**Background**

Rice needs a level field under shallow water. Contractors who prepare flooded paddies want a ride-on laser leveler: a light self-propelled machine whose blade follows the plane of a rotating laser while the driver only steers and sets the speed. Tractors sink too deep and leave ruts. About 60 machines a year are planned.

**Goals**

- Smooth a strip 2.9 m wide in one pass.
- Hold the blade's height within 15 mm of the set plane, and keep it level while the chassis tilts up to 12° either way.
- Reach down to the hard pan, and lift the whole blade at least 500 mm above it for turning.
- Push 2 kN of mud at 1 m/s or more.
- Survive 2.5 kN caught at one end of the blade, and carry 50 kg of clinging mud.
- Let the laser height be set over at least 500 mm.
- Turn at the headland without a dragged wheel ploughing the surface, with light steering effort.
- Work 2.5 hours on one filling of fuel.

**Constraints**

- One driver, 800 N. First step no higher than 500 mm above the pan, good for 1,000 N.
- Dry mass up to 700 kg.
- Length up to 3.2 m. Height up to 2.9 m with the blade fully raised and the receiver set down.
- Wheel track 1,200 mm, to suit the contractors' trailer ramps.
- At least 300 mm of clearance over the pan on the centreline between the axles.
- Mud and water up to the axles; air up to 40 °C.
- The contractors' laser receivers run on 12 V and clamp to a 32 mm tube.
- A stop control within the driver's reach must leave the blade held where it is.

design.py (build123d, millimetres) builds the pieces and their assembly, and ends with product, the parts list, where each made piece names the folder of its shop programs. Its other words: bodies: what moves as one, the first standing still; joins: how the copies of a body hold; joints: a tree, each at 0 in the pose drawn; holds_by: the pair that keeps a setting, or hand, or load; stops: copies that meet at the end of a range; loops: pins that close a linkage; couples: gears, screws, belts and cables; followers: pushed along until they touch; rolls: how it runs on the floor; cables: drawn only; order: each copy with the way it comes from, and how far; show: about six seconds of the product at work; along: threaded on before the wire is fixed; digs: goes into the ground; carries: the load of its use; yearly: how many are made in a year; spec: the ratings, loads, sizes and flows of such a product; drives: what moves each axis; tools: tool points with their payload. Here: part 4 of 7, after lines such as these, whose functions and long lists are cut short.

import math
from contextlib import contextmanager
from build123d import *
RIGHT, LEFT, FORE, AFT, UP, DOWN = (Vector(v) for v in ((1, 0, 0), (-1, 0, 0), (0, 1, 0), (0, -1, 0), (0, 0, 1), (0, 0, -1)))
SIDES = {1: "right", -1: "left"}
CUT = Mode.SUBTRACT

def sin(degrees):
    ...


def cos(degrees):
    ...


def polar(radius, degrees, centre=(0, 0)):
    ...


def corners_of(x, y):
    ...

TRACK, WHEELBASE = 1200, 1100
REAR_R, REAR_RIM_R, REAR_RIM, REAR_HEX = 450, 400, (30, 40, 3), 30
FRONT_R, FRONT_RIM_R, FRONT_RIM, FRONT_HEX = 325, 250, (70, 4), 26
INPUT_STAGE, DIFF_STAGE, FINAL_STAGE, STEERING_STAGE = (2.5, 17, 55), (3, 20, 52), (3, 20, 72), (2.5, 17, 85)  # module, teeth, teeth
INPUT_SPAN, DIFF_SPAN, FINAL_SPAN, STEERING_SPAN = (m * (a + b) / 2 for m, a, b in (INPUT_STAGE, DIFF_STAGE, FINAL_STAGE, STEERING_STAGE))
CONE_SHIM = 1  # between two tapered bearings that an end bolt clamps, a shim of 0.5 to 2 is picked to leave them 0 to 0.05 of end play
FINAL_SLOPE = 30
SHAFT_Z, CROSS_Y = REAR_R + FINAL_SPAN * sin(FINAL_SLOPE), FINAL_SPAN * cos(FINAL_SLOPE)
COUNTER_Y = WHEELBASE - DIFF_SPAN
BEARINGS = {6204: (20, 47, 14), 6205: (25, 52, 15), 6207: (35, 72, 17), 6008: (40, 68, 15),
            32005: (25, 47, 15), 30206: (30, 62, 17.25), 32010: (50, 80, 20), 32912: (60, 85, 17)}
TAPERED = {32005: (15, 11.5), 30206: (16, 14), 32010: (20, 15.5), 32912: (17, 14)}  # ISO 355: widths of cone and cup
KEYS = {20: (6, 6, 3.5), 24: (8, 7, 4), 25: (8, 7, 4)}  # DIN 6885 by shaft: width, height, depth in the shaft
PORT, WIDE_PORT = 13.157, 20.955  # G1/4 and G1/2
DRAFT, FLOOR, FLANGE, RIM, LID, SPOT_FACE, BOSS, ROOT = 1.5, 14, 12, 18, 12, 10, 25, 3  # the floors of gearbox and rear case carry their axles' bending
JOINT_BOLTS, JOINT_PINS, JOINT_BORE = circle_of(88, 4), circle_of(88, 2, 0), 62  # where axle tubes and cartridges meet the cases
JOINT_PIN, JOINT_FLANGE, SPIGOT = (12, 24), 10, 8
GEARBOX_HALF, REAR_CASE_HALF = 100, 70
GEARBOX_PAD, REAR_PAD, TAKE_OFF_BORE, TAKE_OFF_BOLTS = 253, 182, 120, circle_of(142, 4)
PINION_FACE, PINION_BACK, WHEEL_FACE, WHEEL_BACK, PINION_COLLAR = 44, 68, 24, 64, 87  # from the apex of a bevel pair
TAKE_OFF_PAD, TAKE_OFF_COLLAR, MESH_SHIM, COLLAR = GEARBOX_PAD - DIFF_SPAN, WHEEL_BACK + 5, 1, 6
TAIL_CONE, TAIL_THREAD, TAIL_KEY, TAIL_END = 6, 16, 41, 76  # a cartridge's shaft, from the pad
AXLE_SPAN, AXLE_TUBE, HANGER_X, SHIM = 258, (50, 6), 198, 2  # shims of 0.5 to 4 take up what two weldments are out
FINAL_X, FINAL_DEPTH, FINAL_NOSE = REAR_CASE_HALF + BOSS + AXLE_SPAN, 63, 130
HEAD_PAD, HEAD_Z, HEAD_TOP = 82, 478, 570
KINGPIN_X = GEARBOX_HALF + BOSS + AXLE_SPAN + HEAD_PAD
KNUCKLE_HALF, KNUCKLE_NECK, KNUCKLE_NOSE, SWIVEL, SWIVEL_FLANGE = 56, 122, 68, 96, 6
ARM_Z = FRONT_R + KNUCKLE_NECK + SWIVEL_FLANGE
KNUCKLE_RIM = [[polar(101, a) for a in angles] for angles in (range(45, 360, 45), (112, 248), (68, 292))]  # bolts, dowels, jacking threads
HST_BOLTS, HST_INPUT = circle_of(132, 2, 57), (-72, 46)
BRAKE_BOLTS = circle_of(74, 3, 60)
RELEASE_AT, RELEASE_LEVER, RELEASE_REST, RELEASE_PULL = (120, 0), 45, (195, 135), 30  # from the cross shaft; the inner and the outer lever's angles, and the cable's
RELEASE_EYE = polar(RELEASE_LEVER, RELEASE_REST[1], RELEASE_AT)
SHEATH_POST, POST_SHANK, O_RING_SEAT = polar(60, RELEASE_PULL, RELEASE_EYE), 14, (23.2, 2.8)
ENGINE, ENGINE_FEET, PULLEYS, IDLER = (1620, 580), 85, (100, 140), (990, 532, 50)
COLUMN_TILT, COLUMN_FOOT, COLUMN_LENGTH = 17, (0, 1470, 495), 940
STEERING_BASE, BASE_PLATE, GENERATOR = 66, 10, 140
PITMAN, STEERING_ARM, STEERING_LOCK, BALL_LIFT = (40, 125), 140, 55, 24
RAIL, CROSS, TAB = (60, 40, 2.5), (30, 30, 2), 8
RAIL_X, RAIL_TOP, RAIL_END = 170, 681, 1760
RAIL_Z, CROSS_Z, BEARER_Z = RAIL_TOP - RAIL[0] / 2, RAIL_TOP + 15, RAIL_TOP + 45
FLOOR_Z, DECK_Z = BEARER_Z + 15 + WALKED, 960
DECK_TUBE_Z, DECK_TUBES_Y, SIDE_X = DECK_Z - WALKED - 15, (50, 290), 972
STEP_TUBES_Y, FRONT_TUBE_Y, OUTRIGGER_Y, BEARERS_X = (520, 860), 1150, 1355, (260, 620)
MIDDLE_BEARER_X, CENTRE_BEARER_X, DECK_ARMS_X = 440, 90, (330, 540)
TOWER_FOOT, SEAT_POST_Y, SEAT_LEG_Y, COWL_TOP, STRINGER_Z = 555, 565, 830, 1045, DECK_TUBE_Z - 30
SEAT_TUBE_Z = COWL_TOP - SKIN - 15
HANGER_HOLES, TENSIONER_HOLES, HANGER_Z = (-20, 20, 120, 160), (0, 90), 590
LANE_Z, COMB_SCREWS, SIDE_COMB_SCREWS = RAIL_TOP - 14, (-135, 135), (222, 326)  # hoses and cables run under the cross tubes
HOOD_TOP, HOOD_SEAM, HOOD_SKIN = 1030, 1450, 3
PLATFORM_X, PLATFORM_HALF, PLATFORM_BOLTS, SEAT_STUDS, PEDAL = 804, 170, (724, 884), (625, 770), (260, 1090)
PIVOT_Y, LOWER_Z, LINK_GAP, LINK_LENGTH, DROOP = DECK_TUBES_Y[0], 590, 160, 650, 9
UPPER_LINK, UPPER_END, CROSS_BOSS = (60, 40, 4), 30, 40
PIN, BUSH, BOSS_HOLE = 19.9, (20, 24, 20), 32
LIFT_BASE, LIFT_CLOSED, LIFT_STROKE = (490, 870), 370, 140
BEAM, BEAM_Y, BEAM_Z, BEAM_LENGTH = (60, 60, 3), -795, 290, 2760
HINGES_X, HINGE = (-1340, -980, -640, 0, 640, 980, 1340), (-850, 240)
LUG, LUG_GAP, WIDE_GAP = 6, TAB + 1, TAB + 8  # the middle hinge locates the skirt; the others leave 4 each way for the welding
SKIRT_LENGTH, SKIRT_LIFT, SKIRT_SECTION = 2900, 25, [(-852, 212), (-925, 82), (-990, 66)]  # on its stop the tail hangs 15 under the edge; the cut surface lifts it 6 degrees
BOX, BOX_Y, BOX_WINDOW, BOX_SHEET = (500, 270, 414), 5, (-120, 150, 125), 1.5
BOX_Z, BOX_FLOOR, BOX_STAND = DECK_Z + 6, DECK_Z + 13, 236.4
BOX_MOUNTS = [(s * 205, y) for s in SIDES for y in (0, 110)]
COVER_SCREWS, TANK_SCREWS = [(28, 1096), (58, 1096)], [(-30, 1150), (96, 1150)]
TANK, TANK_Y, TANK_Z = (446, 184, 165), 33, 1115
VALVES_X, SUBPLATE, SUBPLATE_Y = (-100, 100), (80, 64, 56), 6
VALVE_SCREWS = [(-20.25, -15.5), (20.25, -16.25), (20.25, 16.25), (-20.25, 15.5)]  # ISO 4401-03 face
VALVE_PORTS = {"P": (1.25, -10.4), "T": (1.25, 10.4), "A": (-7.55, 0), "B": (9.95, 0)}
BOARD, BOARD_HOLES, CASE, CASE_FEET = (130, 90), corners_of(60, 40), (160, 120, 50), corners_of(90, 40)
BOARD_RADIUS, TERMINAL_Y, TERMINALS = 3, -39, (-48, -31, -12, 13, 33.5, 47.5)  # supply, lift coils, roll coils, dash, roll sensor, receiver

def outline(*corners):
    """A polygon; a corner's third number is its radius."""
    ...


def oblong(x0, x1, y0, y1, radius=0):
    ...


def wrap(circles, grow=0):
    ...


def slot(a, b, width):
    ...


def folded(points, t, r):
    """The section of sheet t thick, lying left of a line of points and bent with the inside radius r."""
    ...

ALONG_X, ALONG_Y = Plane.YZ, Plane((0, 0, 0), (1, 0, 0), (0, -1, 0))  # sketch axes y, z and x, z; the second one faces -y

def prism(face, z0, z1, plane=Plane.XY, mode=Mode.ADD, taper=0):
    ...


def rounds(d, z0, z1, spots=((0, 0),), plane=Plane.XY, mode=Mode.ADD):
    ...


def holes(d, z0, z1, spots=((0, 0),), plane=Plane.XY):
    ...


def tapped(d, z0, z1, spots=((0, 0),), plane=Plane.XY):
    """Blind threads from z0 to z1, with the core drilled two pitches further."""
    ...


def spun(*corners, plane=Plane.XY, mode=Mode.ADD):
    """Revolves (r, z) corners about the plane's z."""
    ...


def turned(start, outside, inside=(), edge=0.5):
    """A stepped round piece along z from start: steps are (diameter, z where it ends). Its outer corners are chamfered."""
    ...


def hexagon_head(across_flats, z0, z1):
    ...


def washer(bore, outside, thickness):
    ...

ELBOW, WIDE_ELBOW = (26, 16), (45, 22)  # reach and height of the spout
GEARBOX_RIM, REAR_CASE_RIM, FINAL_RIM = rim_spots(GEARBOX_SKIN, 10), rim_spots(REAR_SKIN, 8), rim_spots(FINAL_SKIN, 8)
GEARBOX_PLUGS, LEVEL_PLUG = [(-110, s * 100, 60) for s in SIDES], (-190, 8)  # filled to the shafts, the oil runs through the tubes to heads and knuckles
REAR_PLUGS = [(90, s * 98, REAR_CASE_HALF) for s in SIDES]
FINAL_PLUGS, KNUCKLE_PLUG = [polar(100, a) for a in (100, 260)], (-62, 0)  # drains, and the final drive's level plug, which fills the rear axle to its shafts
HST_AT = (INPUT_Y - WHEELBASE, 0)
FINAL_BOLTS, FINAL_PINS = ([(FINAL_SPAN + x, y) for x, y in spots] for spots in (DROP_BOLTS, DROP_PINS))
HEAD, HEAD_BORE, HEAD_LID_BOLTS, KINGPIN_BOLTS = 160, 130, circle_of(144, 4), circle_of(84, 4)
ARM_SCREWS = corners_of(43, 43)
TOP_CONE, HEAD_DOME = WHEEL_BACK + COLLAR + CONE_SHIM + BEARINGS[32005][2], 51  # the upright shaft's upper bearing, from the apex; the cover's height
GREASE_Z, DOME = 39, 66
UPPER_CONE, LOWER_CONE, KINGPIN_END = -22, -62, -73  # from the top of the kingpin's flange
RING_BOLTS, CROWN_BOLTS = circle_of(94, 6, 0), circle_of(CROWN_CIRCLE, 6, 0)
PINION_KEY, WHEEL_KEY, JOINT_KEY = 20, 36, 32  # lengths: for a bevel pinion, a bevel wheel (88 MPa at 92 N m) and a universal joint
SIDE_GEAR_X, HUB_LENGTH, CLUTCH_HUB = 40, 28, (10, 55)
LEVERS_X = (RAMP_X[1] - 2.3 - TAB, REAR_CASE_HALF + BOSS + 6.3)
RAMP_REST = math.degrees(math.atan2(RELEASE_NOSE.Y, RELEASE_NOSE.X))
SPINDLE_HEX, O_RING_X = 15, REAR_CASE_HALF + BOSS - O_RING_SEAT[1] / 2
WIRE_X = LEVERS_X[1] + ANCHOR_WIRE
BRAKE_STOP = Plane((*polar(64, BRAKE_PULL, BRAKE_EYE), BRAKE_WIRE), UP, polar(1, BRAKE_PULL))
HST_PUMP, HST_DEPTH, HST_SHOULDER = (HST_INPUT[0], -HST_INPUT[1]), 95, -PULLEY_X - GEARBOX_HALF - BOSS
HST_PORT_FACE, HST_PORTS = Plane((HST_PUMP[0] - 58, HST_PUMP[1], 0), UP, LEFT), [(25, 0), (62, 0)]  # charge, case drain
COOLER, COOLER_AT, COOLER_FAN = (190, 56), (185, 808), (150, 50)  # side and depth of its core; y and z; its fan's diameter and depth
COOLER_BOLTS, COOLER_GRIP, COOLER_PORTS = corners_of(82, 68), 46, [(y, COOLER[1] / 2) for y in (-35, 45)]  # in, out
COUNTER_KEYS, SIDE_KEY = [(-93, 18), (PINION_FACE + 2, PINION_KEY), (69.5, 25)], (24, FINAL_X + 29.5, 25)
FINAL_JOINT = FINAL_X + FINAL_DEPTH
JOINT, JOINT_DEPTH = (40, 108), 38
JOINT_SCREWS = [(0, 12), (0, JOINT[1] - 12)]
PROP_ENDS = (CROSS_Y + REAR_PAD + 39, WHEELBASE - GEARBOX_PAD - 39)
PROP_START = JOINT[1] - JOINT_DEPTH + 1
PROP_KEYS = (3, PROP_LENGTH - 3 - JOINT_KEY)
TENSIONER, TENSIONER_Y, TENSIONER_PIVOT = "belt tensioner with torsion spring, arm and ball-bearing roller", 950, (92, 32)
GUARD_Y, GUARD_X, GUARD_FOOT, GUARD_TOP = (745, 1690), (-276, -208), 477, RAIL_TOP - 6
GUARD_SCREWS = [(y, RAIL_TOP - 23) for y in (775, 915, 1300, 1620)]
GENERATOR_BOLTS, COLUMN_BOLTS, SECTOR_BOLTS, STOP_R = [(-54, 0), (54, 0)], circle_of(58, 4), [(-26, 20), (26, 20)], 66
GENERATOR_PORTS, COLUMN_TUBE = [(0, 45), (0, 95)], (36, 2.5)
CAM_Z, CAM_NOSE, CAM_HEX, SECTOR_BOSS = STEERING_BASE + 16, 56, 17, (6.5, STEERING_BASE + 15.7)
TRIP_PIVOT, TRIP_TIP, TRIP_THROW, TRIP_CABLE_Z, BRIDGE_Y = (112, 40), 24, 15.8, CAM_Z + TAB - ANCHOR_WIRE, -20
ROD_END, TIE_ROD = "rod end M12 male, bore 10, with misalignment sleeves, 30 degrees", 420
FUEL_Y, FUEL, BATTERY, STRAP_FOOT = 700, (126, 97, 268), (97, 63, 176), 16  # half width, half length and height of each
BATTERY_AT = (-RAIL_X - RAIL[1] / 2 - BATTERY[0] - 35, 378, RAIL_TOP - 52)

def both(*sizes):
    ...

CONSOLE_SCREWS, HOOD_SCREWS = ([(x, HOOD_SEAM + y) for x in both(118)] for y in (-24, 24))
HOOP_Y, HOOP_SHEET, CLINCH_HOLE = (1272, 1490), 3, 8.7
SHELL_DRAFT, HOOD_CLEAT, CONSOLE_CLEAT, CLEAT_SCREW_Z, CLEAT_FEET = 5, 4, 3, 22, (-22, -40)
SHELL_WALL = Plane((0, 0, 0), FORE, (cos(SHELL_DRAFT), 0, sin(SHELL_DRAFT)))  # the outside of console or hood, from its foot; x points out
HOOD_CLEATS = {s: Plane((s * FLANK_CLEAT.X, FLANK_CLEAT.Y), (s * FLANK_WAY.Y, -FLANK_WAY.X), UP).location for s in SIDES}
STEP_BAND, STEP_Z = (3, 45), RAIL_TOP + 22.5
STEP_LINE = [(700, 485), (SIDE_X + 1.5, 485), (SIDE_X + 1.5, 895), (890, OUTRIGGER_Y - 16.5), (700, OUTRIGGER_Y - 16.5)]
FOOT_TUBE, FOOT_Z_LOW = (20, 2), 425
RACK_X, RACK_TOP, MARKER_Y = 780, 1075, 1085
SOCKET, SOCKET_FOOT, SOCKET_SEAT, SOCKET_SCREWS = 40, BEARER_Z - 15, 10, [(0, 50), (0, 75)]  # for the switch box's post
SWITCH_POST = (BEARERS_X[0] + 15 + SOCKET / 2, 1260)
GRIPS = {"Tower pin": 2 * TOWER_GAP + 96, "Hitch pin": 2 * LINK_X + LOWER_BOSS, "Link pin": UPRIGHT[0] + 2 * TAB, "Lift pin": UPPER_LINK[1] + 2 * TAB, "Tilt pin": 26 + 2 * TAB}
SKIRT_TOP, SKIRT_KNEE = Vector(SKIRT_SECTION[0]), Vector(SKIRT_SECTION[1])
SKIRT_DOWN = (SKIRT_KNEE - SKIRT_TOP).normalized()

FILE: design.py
def make_skirt_lug():
    """Its horn meets the beam when the skirt is up."""
    foot = [tuple(SKIRT_TOP + SKIRT_DOWN * k)[:2] for k in (0, 55)]
    horn = Vector(HINGE) + Vector(BEAM_Y - BEAM[0] / 2 - HINGE[0] - 8, 45).rotate(Axis.Z, SKIRT_LIFT)
    with BuildPart() as part:
        prism(outline(foot[0], (HINGE[0] + 16, HINGE[1] - 10, 10), (HINGE[0] + 16, HINGE[1] + 16, 14), (HINGE[0] - 16, HINGE[1] + 16, 14), (foot[1][0] - 5, foot[1][1] + 8), foot[1]), 0, LUG)
        prism(wrap([(*HINGE, 14), (horn.X, horn.Y, 8)]), 0, LUG)
        holes(12.5, 0, LUG, [HINGE])
    return part.part


def make_roll_sensor():
    with BuildPart() as part:
        prism(oblong(-48, 48, -22, 22, 6), 0, 5)
        prism(oblong(-30, 30, -22, 22, 6), 0, 26)
        rounds(14, 26, 40)
        holes(4.5, 0, 5, [(x, 0) for x in both(40)])
    return part.part


# ---------------------------------------------------------------- valve box; z = 0 is the top of its floor, y = 0 its middle

BOX_HALF = (BOX[0] / 2, BOX[1] / 2)
BOX_LOW, BOX_HIGH = BOX_Z - BOX_FLOOR, BOX_Z + BOX[2] - BOX_FLOOR
SUBPLATE_BOLTS = [(-28, -40), (28, -40)]
FRONT_SCREWS = [(x, z) for z in (10, BOX_HIGH - BOX_SHEET - 10) for x in both(215)]  # two into the base, two into the hood


def in_box(spots):
    return [(y - BOX_Y, z - BOX_FLOOR) for y, z in spots]


def make_box_base():
    top = TANK_SCREWS[0][1] + 30 - BOX_FLOOR
    with BuildPart() as part:
        prism(folded([(-BOX_STAND, top), (-BOX_STAND, -3), (BOX_STAND, -3), (BOX_STAND, top)], 3, 4), -BOX_HALF[1] + 6, BOX_HALF[1] - 6, ALONG_Y)
        holes(9, -3, 0, [(x, y - BOX_Y) for x, y in BOX_MOUNTS] + [(v + x, SUBPLATE_Y + y - BOX_Y) for v in VALVES_X for x, y in SUBPLATE_BOLTS])
        holes(9, -BOX_STAND, BOX_STAND, in_box(TANK_SCREWS + COVER_SCREWS), ALONG_X)
    return part.part


def make_weld_boss():
    with BuildPart() as part:
        turned(0, [(20, 12)], [(8, 12)])
    return part.part


def make_box_pad():
    return washer(9, 28, 10)


def make_box_hood():
    """Both sides and the top. With the front off, it lifts and slides aft under the hand rail."""
    x = BOX_HALF[0]
    with BuildPart() as part:
        prism(folded([(x, BOX_LOW), (x, BOX_HIGH), (-x, BOX_HIGH), (-x, BOX_LOW)], BOX_SHEET, 2), BOX_SHEET - BOX_HALF[1], BOX_HALF[1], ALONG_Y)
        holes(9, -x, x, in_box(COVER_SCREWS), ALONG_X)
    return part.part


def box_wall(inset):
    x, top, r = BOX_HALF[0] - inset, BOX_HIGH - inset, 2 + BOX_SHEET - inset
    prism(outline((-x, BOX_LOW), (x, BOX_LOW), (x, top, r), (-x, top, r)), 0, BOX_SHEET)


def make_box_front():
    """Comes off to reach the valves; the oil's heat leaves by its slots"""
    with BuildPart() as part:
        box_wall(0)
        holes(9, 0, BOX_SHEET, FRONT_SCREWS)
        for k in range(-8, 9):
            prism(slot((22 * k, 290), (22 * k, 370), 8), 0, BOX_SHEET, mode=CUT)
    return part.part


def make_box_back():
    with BuildPart() as part:
        box_wall(BOX_SHEET)
        prism(oblong(*BOX_WINDOW[:2], BOX_LOW - 20, BOX_LOW + BOX_WINDOW[2], 8), 0, BOX_SHEET, mode=CUT)
    return part.part


def make_box_sill():
    """Closes the hose window below. It stays on the base, so that the hood comes off with the hoses in place."""
    with BuildPart() as part:
        prism(oblong(BOX_WINDOW[0] + 1, BOX_WINDOW[1] - 1, BOX_LOW, BOX_LOW + 14, 1), 0, 6)
    return part.part


TANK_HALF = (BOX_STAND - 3 - 12, TANK[1] / 2)
TANK_PORT, FILTER_AT, BREATHER_AT, CASE_AT, PORT_BOSS = (10, -60), (-165, -20), (-165, 55), (70, 20), 16


def make_tank_shell():
    """Back, bottom and front of the 12 L oil tank"""
    x, y = TANK_HALF
    with BuildPart() as part:
        prism(folded([(-y, TANK[2] - 6), (-y, 0), (y, 0), (y, TANK[2] - 6)], 2, 2), 2 - x, x - 2, ALONG_X)
        holes(20, 0, 2, [TANK_PORT])
    return part.part


def make_tank_lid():
    x, y = TANK_HALF
    with BuildPart() as part:
        prism(folded([(x, -3), (x, TANK[2] - 4), (-x, TANK[2] - 4), (-x, -3)], 2, 2), -y - 3, y + 3, ALONG_Y)
        holes(20, TANK[2] - 8, TANK[2], [FILTER_AT, BREATHER_AT])
    return part.part


def make_port_boss():
    with BuildPart() as part:
        turned(0, [(36, PORT_BOSS)], [(WIDE_PORT, PORT_BOSS)])
    return part.part


FILTER_INLETS = [(y, 20) for y in (-18, 0, 18)]  # lift, roll, steering


def make_return_filter():
    with BuildPart() as part:
        turned(-12, [(WIDE_PORT, 0), (30, 8), (62, 70)], edge=1)
        rounds(15, 10, 46, FILTER_INLETS, ALONG_X)
        holes(14, -12, 20)
    return part.part


def make_filler_breather():
    with BuildPart() as part:
        turned(-12, [(WIDE_PORT, 0), (30, 8), (42, 30)], edge=1)
        holes(14, -12, 20)
    return part.part


SIDE_PORT_Z, SANDWICH = -24, 40
SUBPLATE_TOP = Plane((0, SUBPLATE[1] / 2, 0), (1, 0, 0), (0, 1, 0))
SUBPLATE_FOOT = Plane((0, -SUBPLATE[1] / 2, 0), (1, 0, 0), (0, -1, 0))


def make_subplate():
    """The valve's face is z = 0. P and T leave at the ends, A at the back and B at the top"""
    x, y, depth = SUBPLATE[0] / 2, SUBPLATE[1] / 2, SUBPLATE[2]
    with BuildPart() as part:
        prism(oblong(-x, x, -y, y), -depth, 0)
        tapped(5, 0, -12, VALVE_SCREWS)
        for port, side in (("P", -1), ("T", 1)):
            spot = [(VALVE_PORTS[port][1], SIDE_PORT_Z)]
            holes(6, SIDE_PORT_Z - 1, 0, [VALVE_PORTS[port]])
            holes(7.5, side * x, VALVE_PORTS[port][0] - side * 4, spot, ALONG_X)
            tapped(PORT, side * x, side * (x - 11), spot, ALONG_X)
        holes(6, -depth, 0, [VALVE_PORTS["A"]])
        tapped(PORT, -depth, 11 - depth, [VALVE_PORTS["A"]])
        holes(6, -43, 0, [VALVE_PORTS["B"]])
        holes(7.5, 0, -y - 4, [(VALVE_PORTS["B"][0], 42)], SUBPLATE_TOP)
        tapped(PORT, 0, -11, [(VALVE_PORTS["B"][0], 42)], SUBPLATE_TOP)
        tapped(8, 0, -15, SUBPLATE_BOLTS, SUBPLATE_FOOT)
    return part.part


def valve_body(height):
    prism(oblong(-35, 35, -23, 23, 3), 0, height)
    holes(5.5, 0, height, VALVE_SCREWS)
    holes(6, 0, 10, VALVE_PORTS.values())


COIL_PLUG = (62, 54, 24)  # where a lead leaves its plug; the coils are turned so that the plugs point up


def make_solenoid_valve():
    plug_x, plug_top, axis = COIL_PLUG
    with BuildPart() as part:
        rounds(44, -98, 98, [(0, axis)], ALONG_X)
        for x in both(plug_x):
            prism(oblong(x - 15, x + 15, 6, plug_top, 3), axis - 14, axis + 14)
        valve_body(42)
        holes(10, 42, 50, VALVE_SCREWS)
    return part.part


def make_check_valve():
    with BuildPart() as part:
        rounds(22, -55, 55, [(0, 20)], ALONG_X)
        valve_body(SANDWICH)
        holes(6, 0, SANDWICH, VALVE_PORTS.values())
    return part.part


def make_flow_regulator():
    """Its knob is reached over the valves, with the box's front off"""
    with BuildPart() as part:
        spun((0, 0), (11, 0), (11, 42), (6, 42), (6, 50), (15, 50), (15, 66, 3), (0, 66), plane=Plane((0, 0, SANDWICH / 2), RIGHT, FORE))
        valve_body(SANDWICH)
        holes(6, 0, SANDWICH, VALVE_PORTS.values())
    return part.part


ENCLOSURE, CASE_SCREWS, BOARD_Z = "die-cast enclosure IP66, 160 x 120 x 50, with gasket", corners_of(74, 54), 10
GLANDS = [(23 * (k - 2.5), 20) for k in range(6)]

def make_controller_case():
    x, y, z = CASE[0] / 2, CASE[1] / 2, CASE[2]
    with BuildPart() as part:
        prism(oblong(-x - 22, x + 22, -y + 8, y - 8, 6), 0, 3)
        prism(oblong(-x, x, -y, y, 6), 0, z)
        prism(oblong(3 - x, x - 3, 3 - y, y - 3, 3), 3, z, mode=CUT)
        rounds(10, 0, z, CASE_SCREWS)
        rounds(7, 0, BOARD_Z, BOARD_HOLES)
        holes(4, z - 12, z, CASE_SCREWS)
        holes(3, 3, BOARD_Z, BOARD_HOLES)
        holes(9, 0, 3, CASE_FEET)
        holes(16, y - 3, y, GLANDS, ALONG_Y)
    return part.part


def make_controller_lid():
    with BuildPart() as part:
        prism(oblong(*both(-CASE[0] / 2), *both(-CASE[1] / 2), 6), 0, 4)
        holes(4.5, 0, 4, CASE_SCREWS)
    return part.part


def make_cable_gland():
    with BuildPart() as part:
        turned(-8, [(16, 0), (15.2, 5.5), (21.2, 25)])
        hexagon_head(19, 0, 3.5)
        holes(9, -8, 25)
    return part.part


def make_controller_board():
    with BuildPart() as part:
        prism(oblong(*both(-BOARD[0] / 2), *both(-BOARD[1] / 2), BOARD_RADIUS), 0, 1.6)
        holes(3.2, 0, 1.6, BOARD_HOLES)
    return part.part


# ---------------------------------------------------------------- where each copy goes, in the order of assembly

PLACES, BODIES, JOINS, ORDER, BENCH = {}, {"chassis": []}, [], [], [[]]


def at(x=0, y=0, z=0, up=UP, along=None):
    """A place whose z points up and whose x points along."""
    return Plane((x, y, z), along or (FORE if abs(up.X) > 0.9 else RIGHT), up).location


def over(place, z=0, spot=(0, 0), turn=0, flip=False):
    """A place on another one; flipped, its z points back."""
    return place * Location((*spot, z), (0, 0, turn)) * Location((0, 0, 0), (180 * flip, 0, 0))


def axis_of(place):
    return Plane(place).z_dir


def note(piece, place, body, joins):
    PLACES.setdefault(piece, []).append(place)
    copy = f"{piece}-{len(PLACES[piece])}"
    BODIES.setdefault(body, []).append(copy)
    JOINS.extend([copy, other, how] for how, others in joins.items() for other in ([others] if isinstance(others, str) else others))
    return copy


def step(copies, way, travel=0):
    """way: a direction, a list of moves, or a word for what is wound or poured in place."""
    move = {"in_place": way} if isinstance(way, str) else {"path": [tuple(v) for v in way]} if isinstance(way, list) else {"from": tuple(way), "travel": travel}
    BENCH[-1].append({"put": copies, **move} if BENCH[-1] else {"put": copies})


def put(piece, place, body="chassis", way=1, travel=100, **joins):
    """Adds a copy. It comes from its own +z (way 1), its -z (way -1) or a direction."""
    copy = note(piece, place, body, joins)
    step([copy], axis_of(place) * way if isinstance(way, int) else way, travel)
    return copy


def put_unit(parts, way, travel=100):
    """The parts of one bought unit, as (piece, place, body) or (piece, place, body, joins)."""
    copies = [note(piece, place, body, joins[0] if joins else {}) for piece, place, body, *joins in parts]
    step(copies, way, travel)
    return copies


@contextmanager
def group(name, way, travel=200):
    """What is put inside is built on the bench first."""
    BENCH.append([])
    yield
    ORDER.append({"group": name, "steps": BENCH.pop()})
    step(["@" + name], way, travel)


def fasten(piece, face, spots=((0, 0),), body="chassis", nut=None, grip=0, reach=5, nut_way=()):
    """Screws whose heads bear on the face, and their nuts a grip below it; nut_way leads on from the screw's tip."""
    length = float(piece.rpartition("x")[2]) if "x" in piece else 25
    for spot in spots:
        put(piece, over(face, 0, spot), body, travel=length + reach)
        if nut:
            off = length - grip + (3 if nut_way else reach)
            put(nut, over(face, -grip, spot, flip=True), body, [axis_of(face) * -off, *nut_way] if nut_way else 1, off)


def port_up(place, toward=None, body="chassis", wide=False):
    """A straight adaptor in a port, or an elbow that points toward; gives where the hose leaves it."""
    if not toward:
        put("Hose adaptor", place, body, travel=15)
        return over(place, 20)
    place = at(*place.position, axis_of(place), toward)
    piece, (reach, height) = ("Suction elbow", WIDE_ELBOW) if wide else ("Hose elbow", ELBOW)
    put(piece, place, body, travel=15)
    return place * at(reach, 0, height, RIGHT)


def bearing(number, place, turning, housed, way=1, shaft=(), seat=(), travel=60):
    return put_unit([(f"Bearing {number} inner", place, turning, {"press": shaft}), (f"Bearing {number} outer", place, housed, {"press": seat})], axis_of(place) * way, travel)


def press(*pairs):
    JOINS.extend([a, b, "press"] for a, b in pairs)


def key(shaft, place, d, z, length, body):
    width, _, depth = KEYS[d]
    return put(f"Key {width}x{length}", over(place, z, (d / 2 - depth, 0)), body, Plane(place).x_dir, 15, press=shaft)


def end_bolt(d, face, body, reach=5):
    """Set with thread locker; the hub's key or hexagon takes the torque."""
    put(f"End washer M{d}", face, body, travel=20)
    fasten({8: "Bolt M8x16", 12: "Bolt M12x25"}[d], over(face, {8: 3, 12: 4}[d]), body=body, reach=reach)


def pin_up(piece, place, body):
    """A pivot pin along the place's z, with its washers and spring pins."""
    grip = GRIPS[piece]
    pin = put(piece, place, body, travel=grip + 30)
    for flip in (False, True):
        end = over(place, flip=flip)
        put("Pin washer", over(end, grip / 2), body, travel=20)
        put("Spring pin", over(end, grip / 2 + 5.7) * ALONG_X.location, body, Plane(place).x_dir, 40, press=pin)


def bush_up(boss_copy, place, length, body):
    for flip in (False, True):
        put("Pivot bush", over(over(place, flip=flip), length / 2 - BUSH[2]), body, travel=30, press=boss_copy)


def plate_at(x, y=0, z=0, thickness=TAB):
    """An upright plate sketched in y and z, whose inner face is at x."""
    return at(x if x > 0 else x - thickness, y, z, RIGHT)


def dowel_up(case, place, rim, body="chassis"):
    for spot in rim[1]:
        put("Dowel", over(place, -8, spot), body, way=-1, travel=20, press=case)


def wall_seat(case_place, x, y, z):
    return case_place * at(x, y, z, FORE * math.copysign(1, y))


def sleeve_up(tube, spots, z):
    for spot in spots:
        put("Tube sleeve", at(*spot, z), travel=40, weld=tube)


def cleat_up(piece, t, spot, name, **joins):
    """A cleat with its clinch nut; gives the face that its screw bears on."""
    place = at(0, 0, FLOOR_Z) * spot
    face = over(place * SHELL_WALL.location, 0, (0, CLEAT_SCREW_Z))
    with group(name, UP, 60):
        copy = put(piece, place, **joins)
        put("Clinch nut M6", over(face, -HOOD_SKIN - t, flip=True), travel=10, press=copy)
    return face


COLUMN = at(*COLUMN_FOOT, Vector(0, -sin(COLUMN_TILT), cos(COLUMN_TILT)))
SECTOR = over(COLUMN, 0, (0, -STEERING_SPAN))
ACROSS_SECTOR, TRIPS = SECTOR * ALONG_Y.location, {s: over(SECTOR, 0, (s * TRIP_PIVOT[0], TRIP_PIVOT[1])) for s in SIDES}

# The frame is welded in a jig; fillet welds, MAG.
step_tubes = [put("Step tube", at(0, STEP_TUBES_Y[0], CROSS_Z, RIGHT, UP))]
rails = {s: put("Main rail", at(s * RAIL_X, 0, RAIL_Z, FORE, UP), way=DOWN, weld=step_tubes) for s in SIDES}
both_rails = list(rails.values())
steering_base = put("Steering base", over(COLUMN, STEERING_BASE), way=DOWN, travel=250, weld=both_rails)
sector_boss = put("Sector boss", over(SECTOR, sum(SECTOR_BOSS) / 2), weld=steering_base)
lock_post = put("Lock post", over(SECTOR, 0, (0, STOP_R)), weld=steering_base)
put("Cable bridge", over(ACROSS_SECTOR, -BRIDGE_Y), weld=steering_base)
for s in SIDES:
    put("Trip post", TRIPS[s], weld=steering_base)
    put("Pan apron", over(SECTOR, 0, (0, 1.5 * s), 90 - 90 * s) * ALONG_Y.location, way=-axis_of(COLUMN), weld=steering_base)
step_tubes.append(put("Step tube", at(0, STEP_TUBES_Y[1], CROSS_Z, RIGHT, UP), way=UP, weld=both_rails))
floor_tubes = [*step_tubes, put("Front floor tube", at(0, FRONT_TUBE_Y, CROSS_Z, RIGHT, UP), way=UP, weld=both_rails)]
put("Tank tray", at(0, FUEL_Y, RAIL_TOP), weld=both_rails)
put("Battery tray", at(*BATTERY_AT), way=LEFT, weld=rails[-1])
put("Tensioner tab", plate_at(-HANGER_X + TAB, TENSIONER_Y, HANGER_Z), way=LEFT, weld=rails[-1])
for spot in GUARD_SCREWS:
    put("Guard post", at(GUARD_X[0], *spot, LEFT), weld=rails[-1])
towers, seat_posts, stringers, outriggers, bearers = {}, {}, {}, {}, {}
for s in SIDES:
    x, out = s * RAIL_X, RIGHT * s
    towers[s] = put("Tower post", at(x, PIVOT_Y, 0, UP, FORE), way=AFT, weld=rails[s])
    for z in (LOWER_Z, LOWER_Z + LINK_GAP):
        put("Tower boss", at(x, PIVOT_Y, z, out), weld=towers[s])
    for y in both(ENGINE_FEET):
        put("Rail sleeve", at(x, ENGINE[0] + y, RAIL_Z), weld=rails[s])
    for y in (CROSS_Y, WHEELBASE):
        put("Hanger tab", plate_at(s * (HANGER_X - TAB), y, HANGER_Z), way=out, weld=rails[s])
    seat_posts[s] = put("Seat post", at(x, SEAT_POST_Y, 0, UP, FORE), weld=rails[s])
    stringers[s] = put("Stringer", at(x, 0, STRINGER_Z, FORE, UP), way=UP, weld=[towers[s], seat_posts[s]])
    seat_leg = put("Seat leg", at(x, SEAT_LEG_Y, 0, UP, FORE), weld=rails[s])
    sleeve_up(put("Seat tube", at(x, 0, SEAT_TUBE_Z, FORE, UP), way=UP, weld=[seat_posts[s], seat_leg]), [(x, y) for y in SEAT_STUDS], SEAT_TUBE_Z)
    outriggers[s] = put("Outrigger", at(0, OUTRIGGER_Y, CROSS_Z, out, UP), way=UP, weld=rails[s])
    bearers[s] = [put(piece, at(s * bearer_x, 0, BEARER_Z, FORE, UP), way=UP, weld=[*floor_tubes, outriggers[s]])
                  for piece, bearer_x in zip(("Inner bearer", "Outer bearer", "Middle bearer"), (*BEARERS_X, MIDDLE_BEARER_X))]
    put("Centre bearer", at(s * CENTRE_BEARER_X, 0, BEARER_Z, FORE, UP), way=UP, weld=floor_tubes[1:])
with group("hood hoop", UP, 100):
    hood_hoop = put("Hood hoop", at(0, 0, RAIL_TOP), weld=both_rails)
    for spot in CONSOLE_SCREWS + HOOD_SCREWS:
        put("Clinch nut M6", at(*spot, HOOD_TOP - HOOD_SKIN - HOOP_SHEET, DOWN), travel=10, press=hood_hoop)
hood_faces = [cleat_up("Hood cleat", HOOD_CLEAT, HOOD_CLEATS[s], f"{side} hood cleat", weld=rails[s]) for s, side in SIDES.items()]
COOLER_SEAT = at(RAIL_X + CROSS[0] / 2 + 3, *COOLER_AT, RIGHT)
cooler_bracket = put("Cooler bracket", over(COOLER_SEAT, -3), weld=[towers[1], stringers[1]])
for spot in COOLER_BOLTS:
    put("Cooler boss", over(COOLER_SEAT, -3, spot, flip=True), travel=20, weld=cooler_bracket)
cylinder_beam = put("Cylinder beam", at(0, SEAT_POST_Y, LIFT_BASE[1], RIGHT), way=UP, travel=250, weld=seat_posts.values())
for s in SIDES:
    put("Cylinder lug", plate_at(s * UPPER_LINK[1] / 2, *LIFT_BASE), way=AFT, weld=cylinder_beam)
deck_tubes = [put("Rear deck tube", at(0, DECK_TUBES_Y[0], DECK_TUBE_Z, RIGHT, UP), way=UP, weld=towers.values()),
              put("Front deck tube", at(0, DECK_TUBES_Y[1], DECK_TUBE_Z, RIGHT, UP), way=UP, weld=stringers.values())]
for s in SIDES:
    out, side_x = RIGHT * s, s * (SIDE_X - 15)
    for piece, (x, y), tubes in zip(("Box bearer", "Deck bearer"), BOX_MOUNTS, (deck_tubes[0], deck_tubes)):
        sleeve_up(put(piece, at(s * x, 0, DECK_TUBE_Z, FORE, UP), way=UP, weld=tubes), [(s * x, y)], DECK_TUBE_Z)
    for tube, y in zip(deck_tubes, DECK_TUBES_Y):
        sleeve_up(tube, [(s * x, y) for x in PLATFORM_BOLTS], DECK_TUBE_Z)
    for x in DECK_ARMS_X:
        put("Deck arm", at(s * x, 0, DECK_TUBE_Z, FORE, UP), way=UP, weld=deck_tubes[1])
    put("Side tube", at(side_x, 0, 0, RIGHT), way=out, weld=[*deck_tubes, step_tubes[0]])
    foot_hoop = put("Foot hoop", at(side_x, 0, 0, RIGHT), way=DOWN, weld=step_tubes)
    put("Foot plate", at(side_x, 746, FOOT_Z_LOW + FOOT_TUBE[0] / 2), way=out, weld=foot_hoop)
    step_band = put("Step band", at(0, 0, STEP_Z, UP * s, out), way=UP, travel=60, weld=[*step_tubes, outriggers[s]])
    put("Step ledger", at(0, OUTRIGGER_Y - CROSS[1] - STEP_BAND[0], CROSS_Z, out, UP), way=DOWN, weld=[step_band, *bearers[s][1:]])
    rack_post = put("Rack post", at(s * RACK_X, OUTRIGGER_Y), weld=outriggers[s])
    put("Rack head", at(s * RACK_X, OUTRIGGER_Y, RACK_TOP), weld=rack_post)
    kink, front = Vector(STEP_LINE[2]), Vector(STEP_LINE[3])
    slant = (front - kink).normalized()
    root = kink + slant * (MARKER_Y - kink.Y) + slant.cross(UP) * (STEP_BAND[0] / 2)
    marker = at(s * root.X, root.Y, STEP_Z, Vector(s * slant.Y, -slant.X), UP)
    marker_arm = put("Marker arm", marker, weld=step_band)
    put("Marker rod", at(*over(marker, 35).position), way=DOWN, travel=50, weld=marker_arm)
    put("Marker cap", over(marker, 110), travel=20, press=marker_arm)
for piece, screws, tubes in (("Hose comb", COMB_SCREWS, STEP_TUBES_Y), ("Side comb", SIDE_COMB_SCREWS, (*STEP_TUBES_Y, FRONT_TUBE_Y))):
    for y, way in zip(tubes, (AFT, FORE, FORE)):
        middle = Vector(0, y, 0) + way * 19
        put(piece, at(*middle + FORE * 4, AFT), way=DOWN, travel=300)
        fasten("Tapping screw", at(*middle + way * 4 + UP * CROSS_Z, way), [(x, 0) for x in screws])
put("Post socket", at(*SWITCH_POST, SOCKET_FOOT), weld=bearers[1][0])


def bolt_joint(piece, face, bolts, pins, members):
    """Pins and bolts through an axle tube's flange, whose back is the face."""
    for spot in pins:
        put("Joint pin", over(face, -JOINT_PIN[1], spot), travel=JOINT_PIN[1] + 5, press=members)
    fasten(piece, face, bolts)


def axle_tube(name, inner, s, case, end="Head flange", twist=0):
    """A tube with its two flanges and hanger; inner is its joint on the case, with z pointing out."""
    with group(name, RIGHT * s, 60):
        tube = put("Axle tube", inner)
        put("Axle hanger", plate_at(s * (HANGER_X + SHIM), inner.position.Y, SHAFT_Z), way=RIGHT * s, travel=200, weld=tube)
        flange = put("Axle flange", over(inner, flip=True), weld=tube)
        outer = put(end, over(inner, AXLE_SPAN, turn=twist), weld=tube)
    bolt_joint("Bolt M10x25", over(inner, JOINT_FLANGE), JOINT_BOLTS, JOINT_PINS, [flange, case])
    return outer


def cartridge_up(piece, pad, collar, body, shaft, line):
    """A shaft in its cartridge; pad and collar are measured along the line. The shim sets the mesh, the nut the preload."""
    housing = put(piece, over(line, pad), way=1, travel=200)
    inner = bearing(32005, over(line, collar), body, "chassis", -1, seat=housing)
    put("Mesh shim", over(line, collar - MESH_SHIM), body, -1, 20)
    spindle = put(shaft, line, body, -1, 220, press=inner[0])
    bearing(32005, over(line, pad + TAIL_CONE, flip=True), body, "chassis", -1, spindle, housing, 100)
    put("Shaft nut M25", over(line, pad + TAIL_CONE), body)
    put("Shaft seal", over(line, pad + TAIL_THREAD + 1), press=housing)
    key(spindle, line, 20, pad + TAIL_KEY, JOINT_KEY, body)
    return spindle


def wheel_end(number, shaft, seal, spacer_piece, place, joint, nose, recess, cover, body, housed):
    """Bearings, seal and wheel shaft in a cover's nose; place has z pointing out."""
    width = TAPERED[number][0] if number in TAPERED else BEARINGS[number][2]
    outer = bearing(number, over(place, joint + nose - recess, flip=True), body, housed, -1, seat=cover)
    put(seal, over(place, joint + nose - 9), housed, press=cover)
    spindle = put(shaft, place, body, 1, 200, press=outer[0])
    put(spacer_piece, over(place, joint + width + CONE_SHIM * (number in TAPERED)), body, -1, 150)
    if number in TAPERED:
        put("Cone shim 30", over(place, joint + width), body, -1, 150)
    bearing(number, over(place, joint), body, housed, -1, spindle, cover)
    return spindle


GEARBOX, GEARBOX_LID = (at(-GEARBOX_HALF, WHEELBASE, SHAFT_Z, way) for way in (RIGHT, LEFT))
REAR_CASE, REAR_LID = (at(-REAR_CASE_HALF, CROSS_Y, SHAFT_Z, way) for way in (RIGHT, LEFT))
HST_FACE = over(GEARBOX_LID, BOSS, HST_AT)
COUNTER, DIFF = at(0, COUNTER_Y, SHAFT_Z, RIGHT, AFT), over(at(0, WHEELBASE, SHAFT_Z, RIGHT), turn=180 / DIFF_STAGE[2])
TAKE_OFF, CROSS_SHAFT, REAR_PINION = at(0, COUNTER_Y, SHAFT_Z, AFT), at(0, CROSS_Y, SHAFT_Z, RIGHT), at(0, CROSS_Y, SHAFT_Z, FORE)
TO_PINION = Vector(0, cos(FINAL_SLOPE), sin(FINAL_SLOPE))
WHEEL_UP = Vector(0, *polar(1, 90 + 180 / FINAL_STAGE[2]))
REAR_WHEEL = {s: at(0, 0, REAR_R, RIGHT * s, WHEEL_UP) for s in SIDES}
FRONT_WHEEL = {s: at(s * KINGPIN_X, WHEELBASE, FRONT_R, RIGHT * s, UP) for s in SIDES}
mesh = {}  # the copies of each pair of gears


def on_cross_shaft(s, x=0, spot=(0, 0), angle=0):
    """A place at a spot from the cross shaft, with its z pointing out to that side and its x at an angle above forward."""
    return at(s * x, CROSS_Y + spot[0], SHAFT_Z + spot[1], RIGHT * s, Vector(0, *polar(1, angle)))


SHEATH_ENDS = {s: over(on_cross_shaft(s, WIRE_X, SHEATH_POST, RELEASE_PULL) * ALONG_X.location, 10) for s in SIDES}

with group("axles", DOWN, 450):
    gearbox = put("Gearbox case", GEARBOX)
    for piece, plug in zip(("Breather plug", "Oil plug"), GEARBOX_PLUGS):
        put(piece, wall_seat(GEARBOX, *plug), travel=15)
    put("Oil plug", over(GEARBOX, 2 * GEARBOX_HALF + FLOOR, LEVEL_PLUG), travel=15)
    with group("differential", LEFT, 260):
        differential, *side_gears = put_unit([("Differential case", DIFF, "differential"), *[("Differential side gear", at(s * SIDE_GEAR_X, WHEELBASE, SHAFT_Z, RIGHT * s, UP), f"{side} half shaft") for s, side in SIDES.items()]], UP)
        ring_gear = put("Ring gear", over(DIFF, 70), "differential")
        fasten("Bolt M8x35", over(DIFF, 92), RING_BOLTS, "differential")
        press((gearbox, bearing(6008, over(DIFF, GEARBOX_HALF), "differential", "chassis", 1, differential)[1]))
        bearing(6008, over(DIFF, -GEARBOX_HALF - 15), "differential", "chassis", -1, differential)
        put("Float shim 68", over(DIFF, -GEARBOX_HALF - 15, flip=True), travel=20)
    with group("countershaft", [LEFT * 260]):
        countershaft = put("Countershaft", COUNTER, "countershaft")
        for z, length in COUNTER_KEYS[:2]:
            key(countershaft, COUNTER, 20, z, length, "countershaft")
        take_off_pinion = put("Bevel pinion", COUNTER, "countershaft", travel=130, press=countershaft)
        key(countershaft, COUNTER, 20, *COUNTER_KEYS[2], "countershaft")
        counter_pinion = put("Counter pinion", over(COUNTER, PINION_BACK), "countershaft", press=countershaft)
        input_gear = put("Input gear", over(COUNTER, 4 - GEARBOX_HALF), "countershaft", -1, press=countershaft)
        for z, way in ((GEARBOX_HALF - 4, 1), (-GEARBOX_HALF, -1)):
            put("Thrust spacer", over(COUNTER, z), "countershaft", way)
        press((gearbox, bearing(6204, over(COUNTER, GEARBOX_HALF), "countershaft", "chassis", 1, countershaft)[1]))
        bearing(6204, over(COUNTER, -GEARBOX_HALF - 14), "countershaft", "chassis", -1, countershaft)
        put("Float shim 47", over(COUNTER, -GEARBOX_HALF - 14, flip=True), travel=20)
    pad = at(0, WHEELBASE - GEARBOX_PAD, SHAFT_Z, AFT)
    with group("take-off", AFT, 150):
        take_off = cartridge_up("Take-off cartridge", TAKE_OFF_PAD, TAKE_OFF_COLLAR, "propeller shaft", "Take-off shaft", TAKE_OFF)
        key(take_off, TAKE_OFF, 25, WHEEL_FACE + 2, WHEEL_KEY, "propeller shaft")
        take_off_wheel = put("Bevel wheel", TAKE_OFF, "propeller shaft", -1, press=take_off)
    fasten("Bolt M8x20", over(pad, 10), TAKE_OFF_BOLTS)
    dowel_up(gearbox, GEARBOX, GEARBOX_RIM)
    halves = {1: gearbox, -1: put("Gearbox cover", GEARBOX_LID)}
    fasten("Bolt M8x20", over(GEARBOX_LID, SPOT_FACE), GEARBOX_RIM[0])
    with group("hydrostatic unit", LEFT, 80):
        motor = over(HST_FACE, turn=180)
        hst, hst_motor, hst_pump = put_unit([("HST housing", HST_FACE, "chassis"), ("HST motor shaft", motor, "HST motor"), ("HST pump shaft", over(HST_FACE, 0, HST_PUMP), "HST pump")], UP)
        key(hst_motor, motor, 20, -50, 18, "HST motor")
        input_pinion = put("Input pinion", over(motor, -53), "HST motor", -1)
        end_bolt(8, over(motor, -53, flip=True), "HST motor")
        hst_charge, hst_drain = (port_up(over(HST_FACE * HST_PORT_FACE.location, 0, spot)) for spot in HST_PORTS)
    fasten("Bolt M10x30", over(HST_FACE, 14), [(x, -y) for x, y in HST_BOLTS])
    brake_face = at(GEARBOX_HALF + BOSS, COUNTER_Y, SHAFT_Z, RIGHT)
    put_unit([("Brake housing", brake_face, "chassis"), ("Brake lever", brake_face, "brake lever"), ("Brake discs", over(brake_face, turn=180), "countershaft")], RIGHT, 40)
    fasten("Bolt M8x35", over(brake_face, 25), BRAKE_BOLTS)
    brake_stop = brake_face * BRAKE_STOP.location
    put("Cable adjuster", brake_stop, travel=20)

    for s, side in SIDES.items():
        out, half, upright, knuckle_body, wheel = RIGHT * s, f"{side} half shaft", f"{side} upright shaft", f"{side} knuckle", f"{side} front wheel"
        flange = axle_tube(f"{side} front tube", at(s * (GEARBOX_HALF + BOSS), WHEELBASE, SHAFT_Z, out), s, halves[s])
        line, apex = at(0, WHEELBASE, SHAFT_Z, out, UP), at(s * KINGPIN_X, WHEELBASE, SHAFT_Z, UP, -out)
        with group(half, out, 420):
            shaft = put("Half shaft", line, half)
            press((flange, bearing(6205, over(line, KINGPIN_X - PINION_BACK - 21), half, "chassis", 1, shaft)[1]))
            put("Pinion collar", over(line, KINGPIN_X - PINION_BACK - COLLAR), half)
            key(shaft, line, 20, KINGPIN_X - PINION_BACK + 2, PINION_KEY, half)
            pinion = put("Bevel pinion", over(line, KINGPIN_X, flip=True), half, out, press=shaft)
        head, kingpin_place = at(s * KINGPIN_X, WHEELBASE, HEAD_TOP, DOWN, -out), at(s * KINGPIN_X, WHEELBASE, HEAD_Z)
        spindle_place = at(s * KINGPIN_X, WHEELBASE, FRONT_R, UP, -out)
        hub = FRONT_WHEEL[s]
        case_place, neck = over(hub, KNUCKLE_HALF, flip=True), at(s * KINGPIN_X, WHEELBASE, ARM_Z)
        with group(f"{side} kingpin", out, 80):
            swivel = put("Swivel housing", kingpin_place, knuckle_body)
            cone = bearing(32912, over(kingpin_place, UPPER_CONE, flip=True), "chassis", knuckle_body, -1, seat=swivel)[0]
            put("Swivel seal", over(kingpin_place, UPPER_CONE + 0.5), knuckle_body, press=swivel)
            put("Steering arm", neck, knuckle_body)
            kingpin = put("Kingpin", kingpin_place, press=cone)
            bearing(32912, over(kingpin_place, LOWER_CONE), "chassis", knuckle_body, -1, kingpin, swivel)
            put("Shaft nut M60", over(kingpin_place, LOWER_CONE, flip=True), travel=30)
            foot = bearing(32005, over(spindle_place, PINION_COLLAR), upright, "chassis", -1, seat=kingpin)
            put("Mesh shim", over(spindle_place, PINION_COLLAR - MESH_SHIM), upright, -1, 20)
            spindle = put("Upright pinion shaft", spindle_place, upright, -1, 220, press=foot[0])
            with group(knuckle_body, DOWN, 120):
                knuckle = put("Knuckle", case_place, knuckle_body)
                put("Oil plug", over(case_place, 2 * KNUCKLE_HALF, KNUCKLE_PLUG), knuckle_body, travel=15)
                dowel_up(knuckle, case_place, KNUCKLE_RIM, knuckle_body)
            fasten("Bolt M8x35", over(neck, 10), ARM_SCREWS, knuckle_body)
            head_case = put("Kingpin head", head, way=UP, travel=150)
            fasten("Bolt M8x20", over(kingpin_place, 8), KINGPIN_BOLTS)
            put("Upright spacer", spindle_place, upright, travel=200)
            key(spindle, apex, 25, WHEEL_FACE + 2, WHEEL_KEY, upright)
        bolt_joint("Bolt M10x25", at(s * (KINGPIN_X - HEAD_PAD - JOINT_FLANGE), WHEELBASE, SHAFT_Z, -out), JOINT_BOLTS, JOINT_PINS, [flange, head_case])
        mesh[upright] = [pinion, put("Bevel wheel", apex, upright, press=spindle)]
        put("Pinion collar", over(apex, WHEEL_BACK), upright)
        lid = put("Head cover", over(head, flip=True), travel=50)
        fasten("Bolt M6x20", over(head, -8, flip=True), HEAD_LID_BOLTS)
        put("Grease seal", over(apex, WHEEL_BACK + 1), travel=50, press=lid)
        put("Grease nipple", over(head, flip=True) * at(DOME / 2, 0, GREASE_Z, RIGHT), travel=15)
        put("Cone shim 25", over(apex, WHEEL_BACK + COLLAR), upright, travel=50)
        bearing(32005, over(apex, TOP_CONE, flip=True), upright, "chassis", -1, spindle, lid)
        end_bolt(8, over(apex, TOP_CONE), upright)
        put("Head cap", over(head, 7 - HEAD_DOME, flip=True), travel=20, press=lid)
        with group(f"{side} stub axle", out, 60):
            cover = put("Knuckle cover", over(hub, KNUCKLE_HALF), knuckle_body)
            wheel_end(30206, "Stub axle", "Front mud seal", "Stub spacer", hub, KNUCKLE_HALF, KNUCKLE_NOSE, 12, cover, wheel, knuckle_body)
            mesh[wheel] = [spindle, put("Front crown", hub, wheel, -1)]
            end_bolt(12, over(hub, 18, flip=True), wheel)
        fasten("Bolt M8x20", over(hub, KNUCKLE_HALF + SPOT_FACE), KNUCKLE_RIM[0], knuckle_body)

    with group("propeller shaft", AFT, 80):
        line = at(0, PROP_ENDS[0] + PROP_START, SHAFT_Z, FORE)
        bar = put("Propeller bar", line, "propeller shaft")
        for z in PROP_KEYS:
            key(bar, line, 20, z, JOINT_KEY, "propeller shaft")
        universal_joints = [at(0, PROP_ENDS[0], SHAFT_Z, FORE), at(0, PROP_ENDS[1], SHAFT_Z, AFT)]
        for place in universal_joints:
            put("Universal joint", place, "propeller shaft", -1)

    with group("rear axle", AFT, 80):
        rear_case = put("Rear case", REAR_CASE)
        for piece, plug in zip(("Breather plug", "Oil plug"), REAR_PLUGS):
            put(piece, wall_seat(REAR_CASE, *plug), travel=15)
        with group("side clutches", LEFT, 200):
            carrier = put("Side clutches", over(CROSS_SHAFT, turn=180 + FINAL_SLOPE), "cross shaft")
            crown = put("Rear crown", CROSS_SHAFT, "cross shaft", -1, 140)
            fasten("Bolt M8x20", over(CROSS_SHAFT, 44), CROWN_BOLTS, "cross shaft")
            for s, side in SIDES.items():
                release, line = f"{side} release", on_cross_shaft(s, 0, RELEASE_AT, RELEASE_REST[0])
                with group(f"{side} ball ramp", RIGHT * s, 40):
                    fork, _ = put_unit([("Ramp ring", on_cross_shaft(s, angle=RAMP_REST), f"{side} ramp"), ("Ramp plate", on_cross_shaft(s), "chassis")], RIGHT * s)
                    put("Release spindle", line, release, -1, 70)
                    mesh[f"{side} ramp"] = [fork, put("Release lever", over(line, LEVERS_X[0]), release, -1, 20)]
                    end_bolt(8, over(line, LEVERS_X[0], flip=True), release)
            press((rear_case, bearing(6008, over(CROSS_SHAFT, REAR_CASE_HALF), "cross shaft", "chassis", 1, carrier)[1]))
            bearing(6008, over(CROSS_SHAFT, -REAR_CASE_HALF - 15), "cross shaft", "chassis", -1, carrier)
            put("Float shim 68", over(CROSS_SHAFT, -REAR_CASE_HALF - 15, flip=True), travel=20)
        pad = over(REAR_PINION, REAR_PAD)
        with group("rear pinion", FORE, 150):
            rear_pinion = cartridge_up("Pinion cartridge", REAR_PAD, PINION_COLLAR, "propeller shaft", "Rear pinion shaft", REAR_PINION)
        fasten("Bolt M8x20", over(pad, 10), JOINT_BOLTS)
        dowel_up(rear_case, REAR_CASE, REAR_CASE_RIM)
        halves = {1: rear_case, -1: put("Rear cover", REAR_LID)}
        fasten("Bolt M8x20", over(REAR_LID, SPOT_FACE), REAR_CASE_RIM[0])
        for s, side in SIDES.items():
            release, line = f"{side} release", on_cross_shaft(s, 0, RELEASE_AT, RELEASE_REST[1])
            put("Spindle O-ring", over(line, O_RING_X), travel=25)
            for k in (2, 1):
                put("Pin washer", over(line, LEVERS_X[1] - 3 * k), release, travel=20)
            with group(f"{side} release lever", RIGHT * s, 20):
                arm = put("Release lever", over(line, LEVERS_X[1]), release)
                put("Cable anchor", over(on_cross_shaft(s, LEVERS_X[1], RELEASE_EYE, RELEASE_PULL + 90), flip=True), release, travel=30, press=arm)
            end_bolt(8, over(line, LEVERS_X[1] + TAB), release)
            put("Sheath post", on_cross_shaft(s, 0, SHEATH_POST, RELEASE_PULL), travel=30, press=halves[s])
            put("Cable adjuster", SHEATH_ENDS[s], travel=20)
        for s, side in SIDES.items():
            out, wheel = RIGHT * s, f"{side} rear wheel"
            flange = axle_tube(f"{side} rear tube", at(s * (REAR_CASE_HALF + BOSS), CROSS_Y, SHAFT_Z, out), s, halves[s], "Final flange", s * FINAL_SLOPE)
            line, lid_place = at(0, CROSS_Y, SHAFT_Z, out, -TO_PINION), at(s * FINAL_JOINT, 0, REAR_R, out, TO_PINION)
            with group(f"{side} side shaft", out, 420):
                shaft = put("Side shaft", line, "cross shaft")
                press((flange, bearing(6205, over(line, FINAL_X - 7), "cross shaft", "chassis", 1, shaft, travel=100)[1]))
                put("Pinion spacer", over(line, FINAL_X + 8), "cross shaft")
                key(shaft, line, *SIDE_KEY, "cross shaft")
            final_case = put("Final case", over(lid_place, flip=True), way=out)
            bolt_joint("Bolt M10x30", over(lid_place, -FINAL_DEPTH - JOINT_FLANGE, flip=True), FINAL_BOLTS, FINAL_PINS, [flange, final_case])
            for spot in FINAL_PLUGS:
                put("Oil plug", over(over(lid_place, flip=True), FINAL_DEPTH, spot), travel=15)
            pinion = put("Final pinion", over(line, FINAL_X + 25), "cross shaft", press=shaft)
            put("Thrust spacer", over(line, FINAL_JOINT - 4), "cross shaft")
            bearing(6204, over(line, FINAL_JOINT), "cross shaft", "chassis", 1, shaft)
            put("Float shim 47", over(line, FINAL_JOINT + 14), travel=20)
            dowel_up(final_case, over(lid_place, flip=True), FINAL_RIM)
            with group(f"{side} wheel shaft", out, 80):
                cover = put("Final cover", lid_place)
                wheel_end(6207, "Rear wheel shaft", "Rear mud seal", "Wheel shaft spacer", REAR_WHEEL[s], FINAL_JOINT, FINAL_NOSE, 14, cover, wheel, "chassis")
                mesh[wheel] = [pinion, put("Final gear", over(REAR_WHEEL[s], FINAL_JOINT - 36), wheel, -1)]
                end_bolt(12, over(REAR_WHEEL[s], FINAL_JOINT - 36, flip=True), wheel)
            fasten("Bolt M8x20", over(lid_place, SPOT_FACE), FINAL_RIM[0])
    for place in universal_joints:
        for spot in JOINT_SCREWS:
            put("Set screw", over(place * ALONG_X.rotated((0, 0, 180)).location, JOINT[0] / 2, spot), "propeller shaft", travel=25)

for s in SIDES:
    for y in (CROSS_Y, WHEELBASE):
        put("Hanger shim", plate_at(s * HANGER_X, y, HANGER_Z, SHIM), way=FORE, travel=220)
        for d in HANGER_HOLES:
            fasten("Bolt M12x35", at(s * (HANGER_X + SHIM + TAB), y + d, HANGER_Z, RIGHT * s), nut="Lock nut M12", grip=2 * TAB + SHIM, reach=10, nut_way=[FORE * (80 - d), DOWN * 400])

# Steering gear. The tie rods cross, one over and one under the pitman arm, so that the inner wheel turns further.
bush_up(sector_boss, over(SECTOR, sum(SECTOR_BOSS) / 2), SECTOR_BOSS[1] - SECTOR_BOSS[0], "chassis")
generator, generator_shaft = put_unit([("Generator body", over(COLUMN, STEERING_BASE), "chassis"), ("Generator shaft", over(COLUMN, turn=90), "steering wheel")], axis_of(COLUMN), 120)
fasten("Bolt M10x35", over(COLUMN, STEERING_BASE + 12), GENERATOR_BOLTS, nut="Lock nut M10", grip=12 + BASE_PLATE)
generator_out, generator_in = (port_up(over(over(COLUMN, STEERING_BASE) * ALONG_X.location, 38, spot), way) for spot, way in zip(GENERATOR_PORTS, (-Plane(COLUMN).y_dir, axis_of(COLUMN))))
key(generator_shaft, over(COLUMN, turn=90), 20, -9, 18, "steering wheel")
steering_pinion = put("Input pinion", over(COLUMN, -12, turn=90), "steering wheel", -1)
end_bolt(8, over(COLUMN, -12, flip=True), "steering wheel")
TIE_BALLS = {}

with group("steering linkage", -axis_of(COLUMN), 120):
    pitman = put("Pitman arm", over(SECTOR, -16), "sector")
    put("Sector shaft", SECTOR, "sector", weld=pitman)
    sector = put("Sector", over(SECTOR, -6, turn=90), "sector")
    fasten("Bolt M10x25", over(SECTOR, 6), SECTOR_BOLTS, "sector")
    balls = {s: over(SECTOR, -11 + s * (5 + BALL_LIFT), (-s * PITMAN[0], -PITMAN[1]), flip=s < 0) for s in SIDES}
    for inner in balls.values():
        fasten("Bolt M10x70", over(inner, -BALL_LIFT - 10, flip=True), body="sector")
    for (s, side), inner in zip(SIDES.items(), balls.values()):
        outer = at(s * KINGPIN_X, WHEELBASE + STEERING_ARM, ARM_Z - BALL_LIFT, DOWN)
        TIE_BALLS[side] = (tuple(inner.position), tuple(outer.position))
        run, body = (outer.position - inner.position).normalized(), f"{side} tie rod"
        level = axis_of(COLUMN) + UP
        level = (level - run * level.dot(run)).normalized()
        middle = at(*(inner.position + outer.position) / 2, run, level)
        with group(body, axis_of(inner), 80):
            put("Tie rod", middle, body)
            for ball, owner, flip in ((inner, "sector", True), (outer, f"{side} knuckle", False)):
                toward = -run if flip else run
                with group(f"{body} {'inner' if flip else 'outer'} end", toward, 50):
                    put_unit([("Rod end eye", at(*ball.position, level, -toward), body), ("Rod end ball", ball, owner)], UP)
                    put("Nut M12", over(over(middle, flip=flip), TIE_ROD / 2), body, -1, 50)
        put("Lock nut M10", over(inner, BALL_LIFT), "sector", travel=20)
clutch_cam = put("Clutch cam", over(SECTOR, CAM_Z), "sector", travel=30)
end_bolt(8, over(SECTOR, CAM_Z + TAB), "sector")
trip_levers = {}
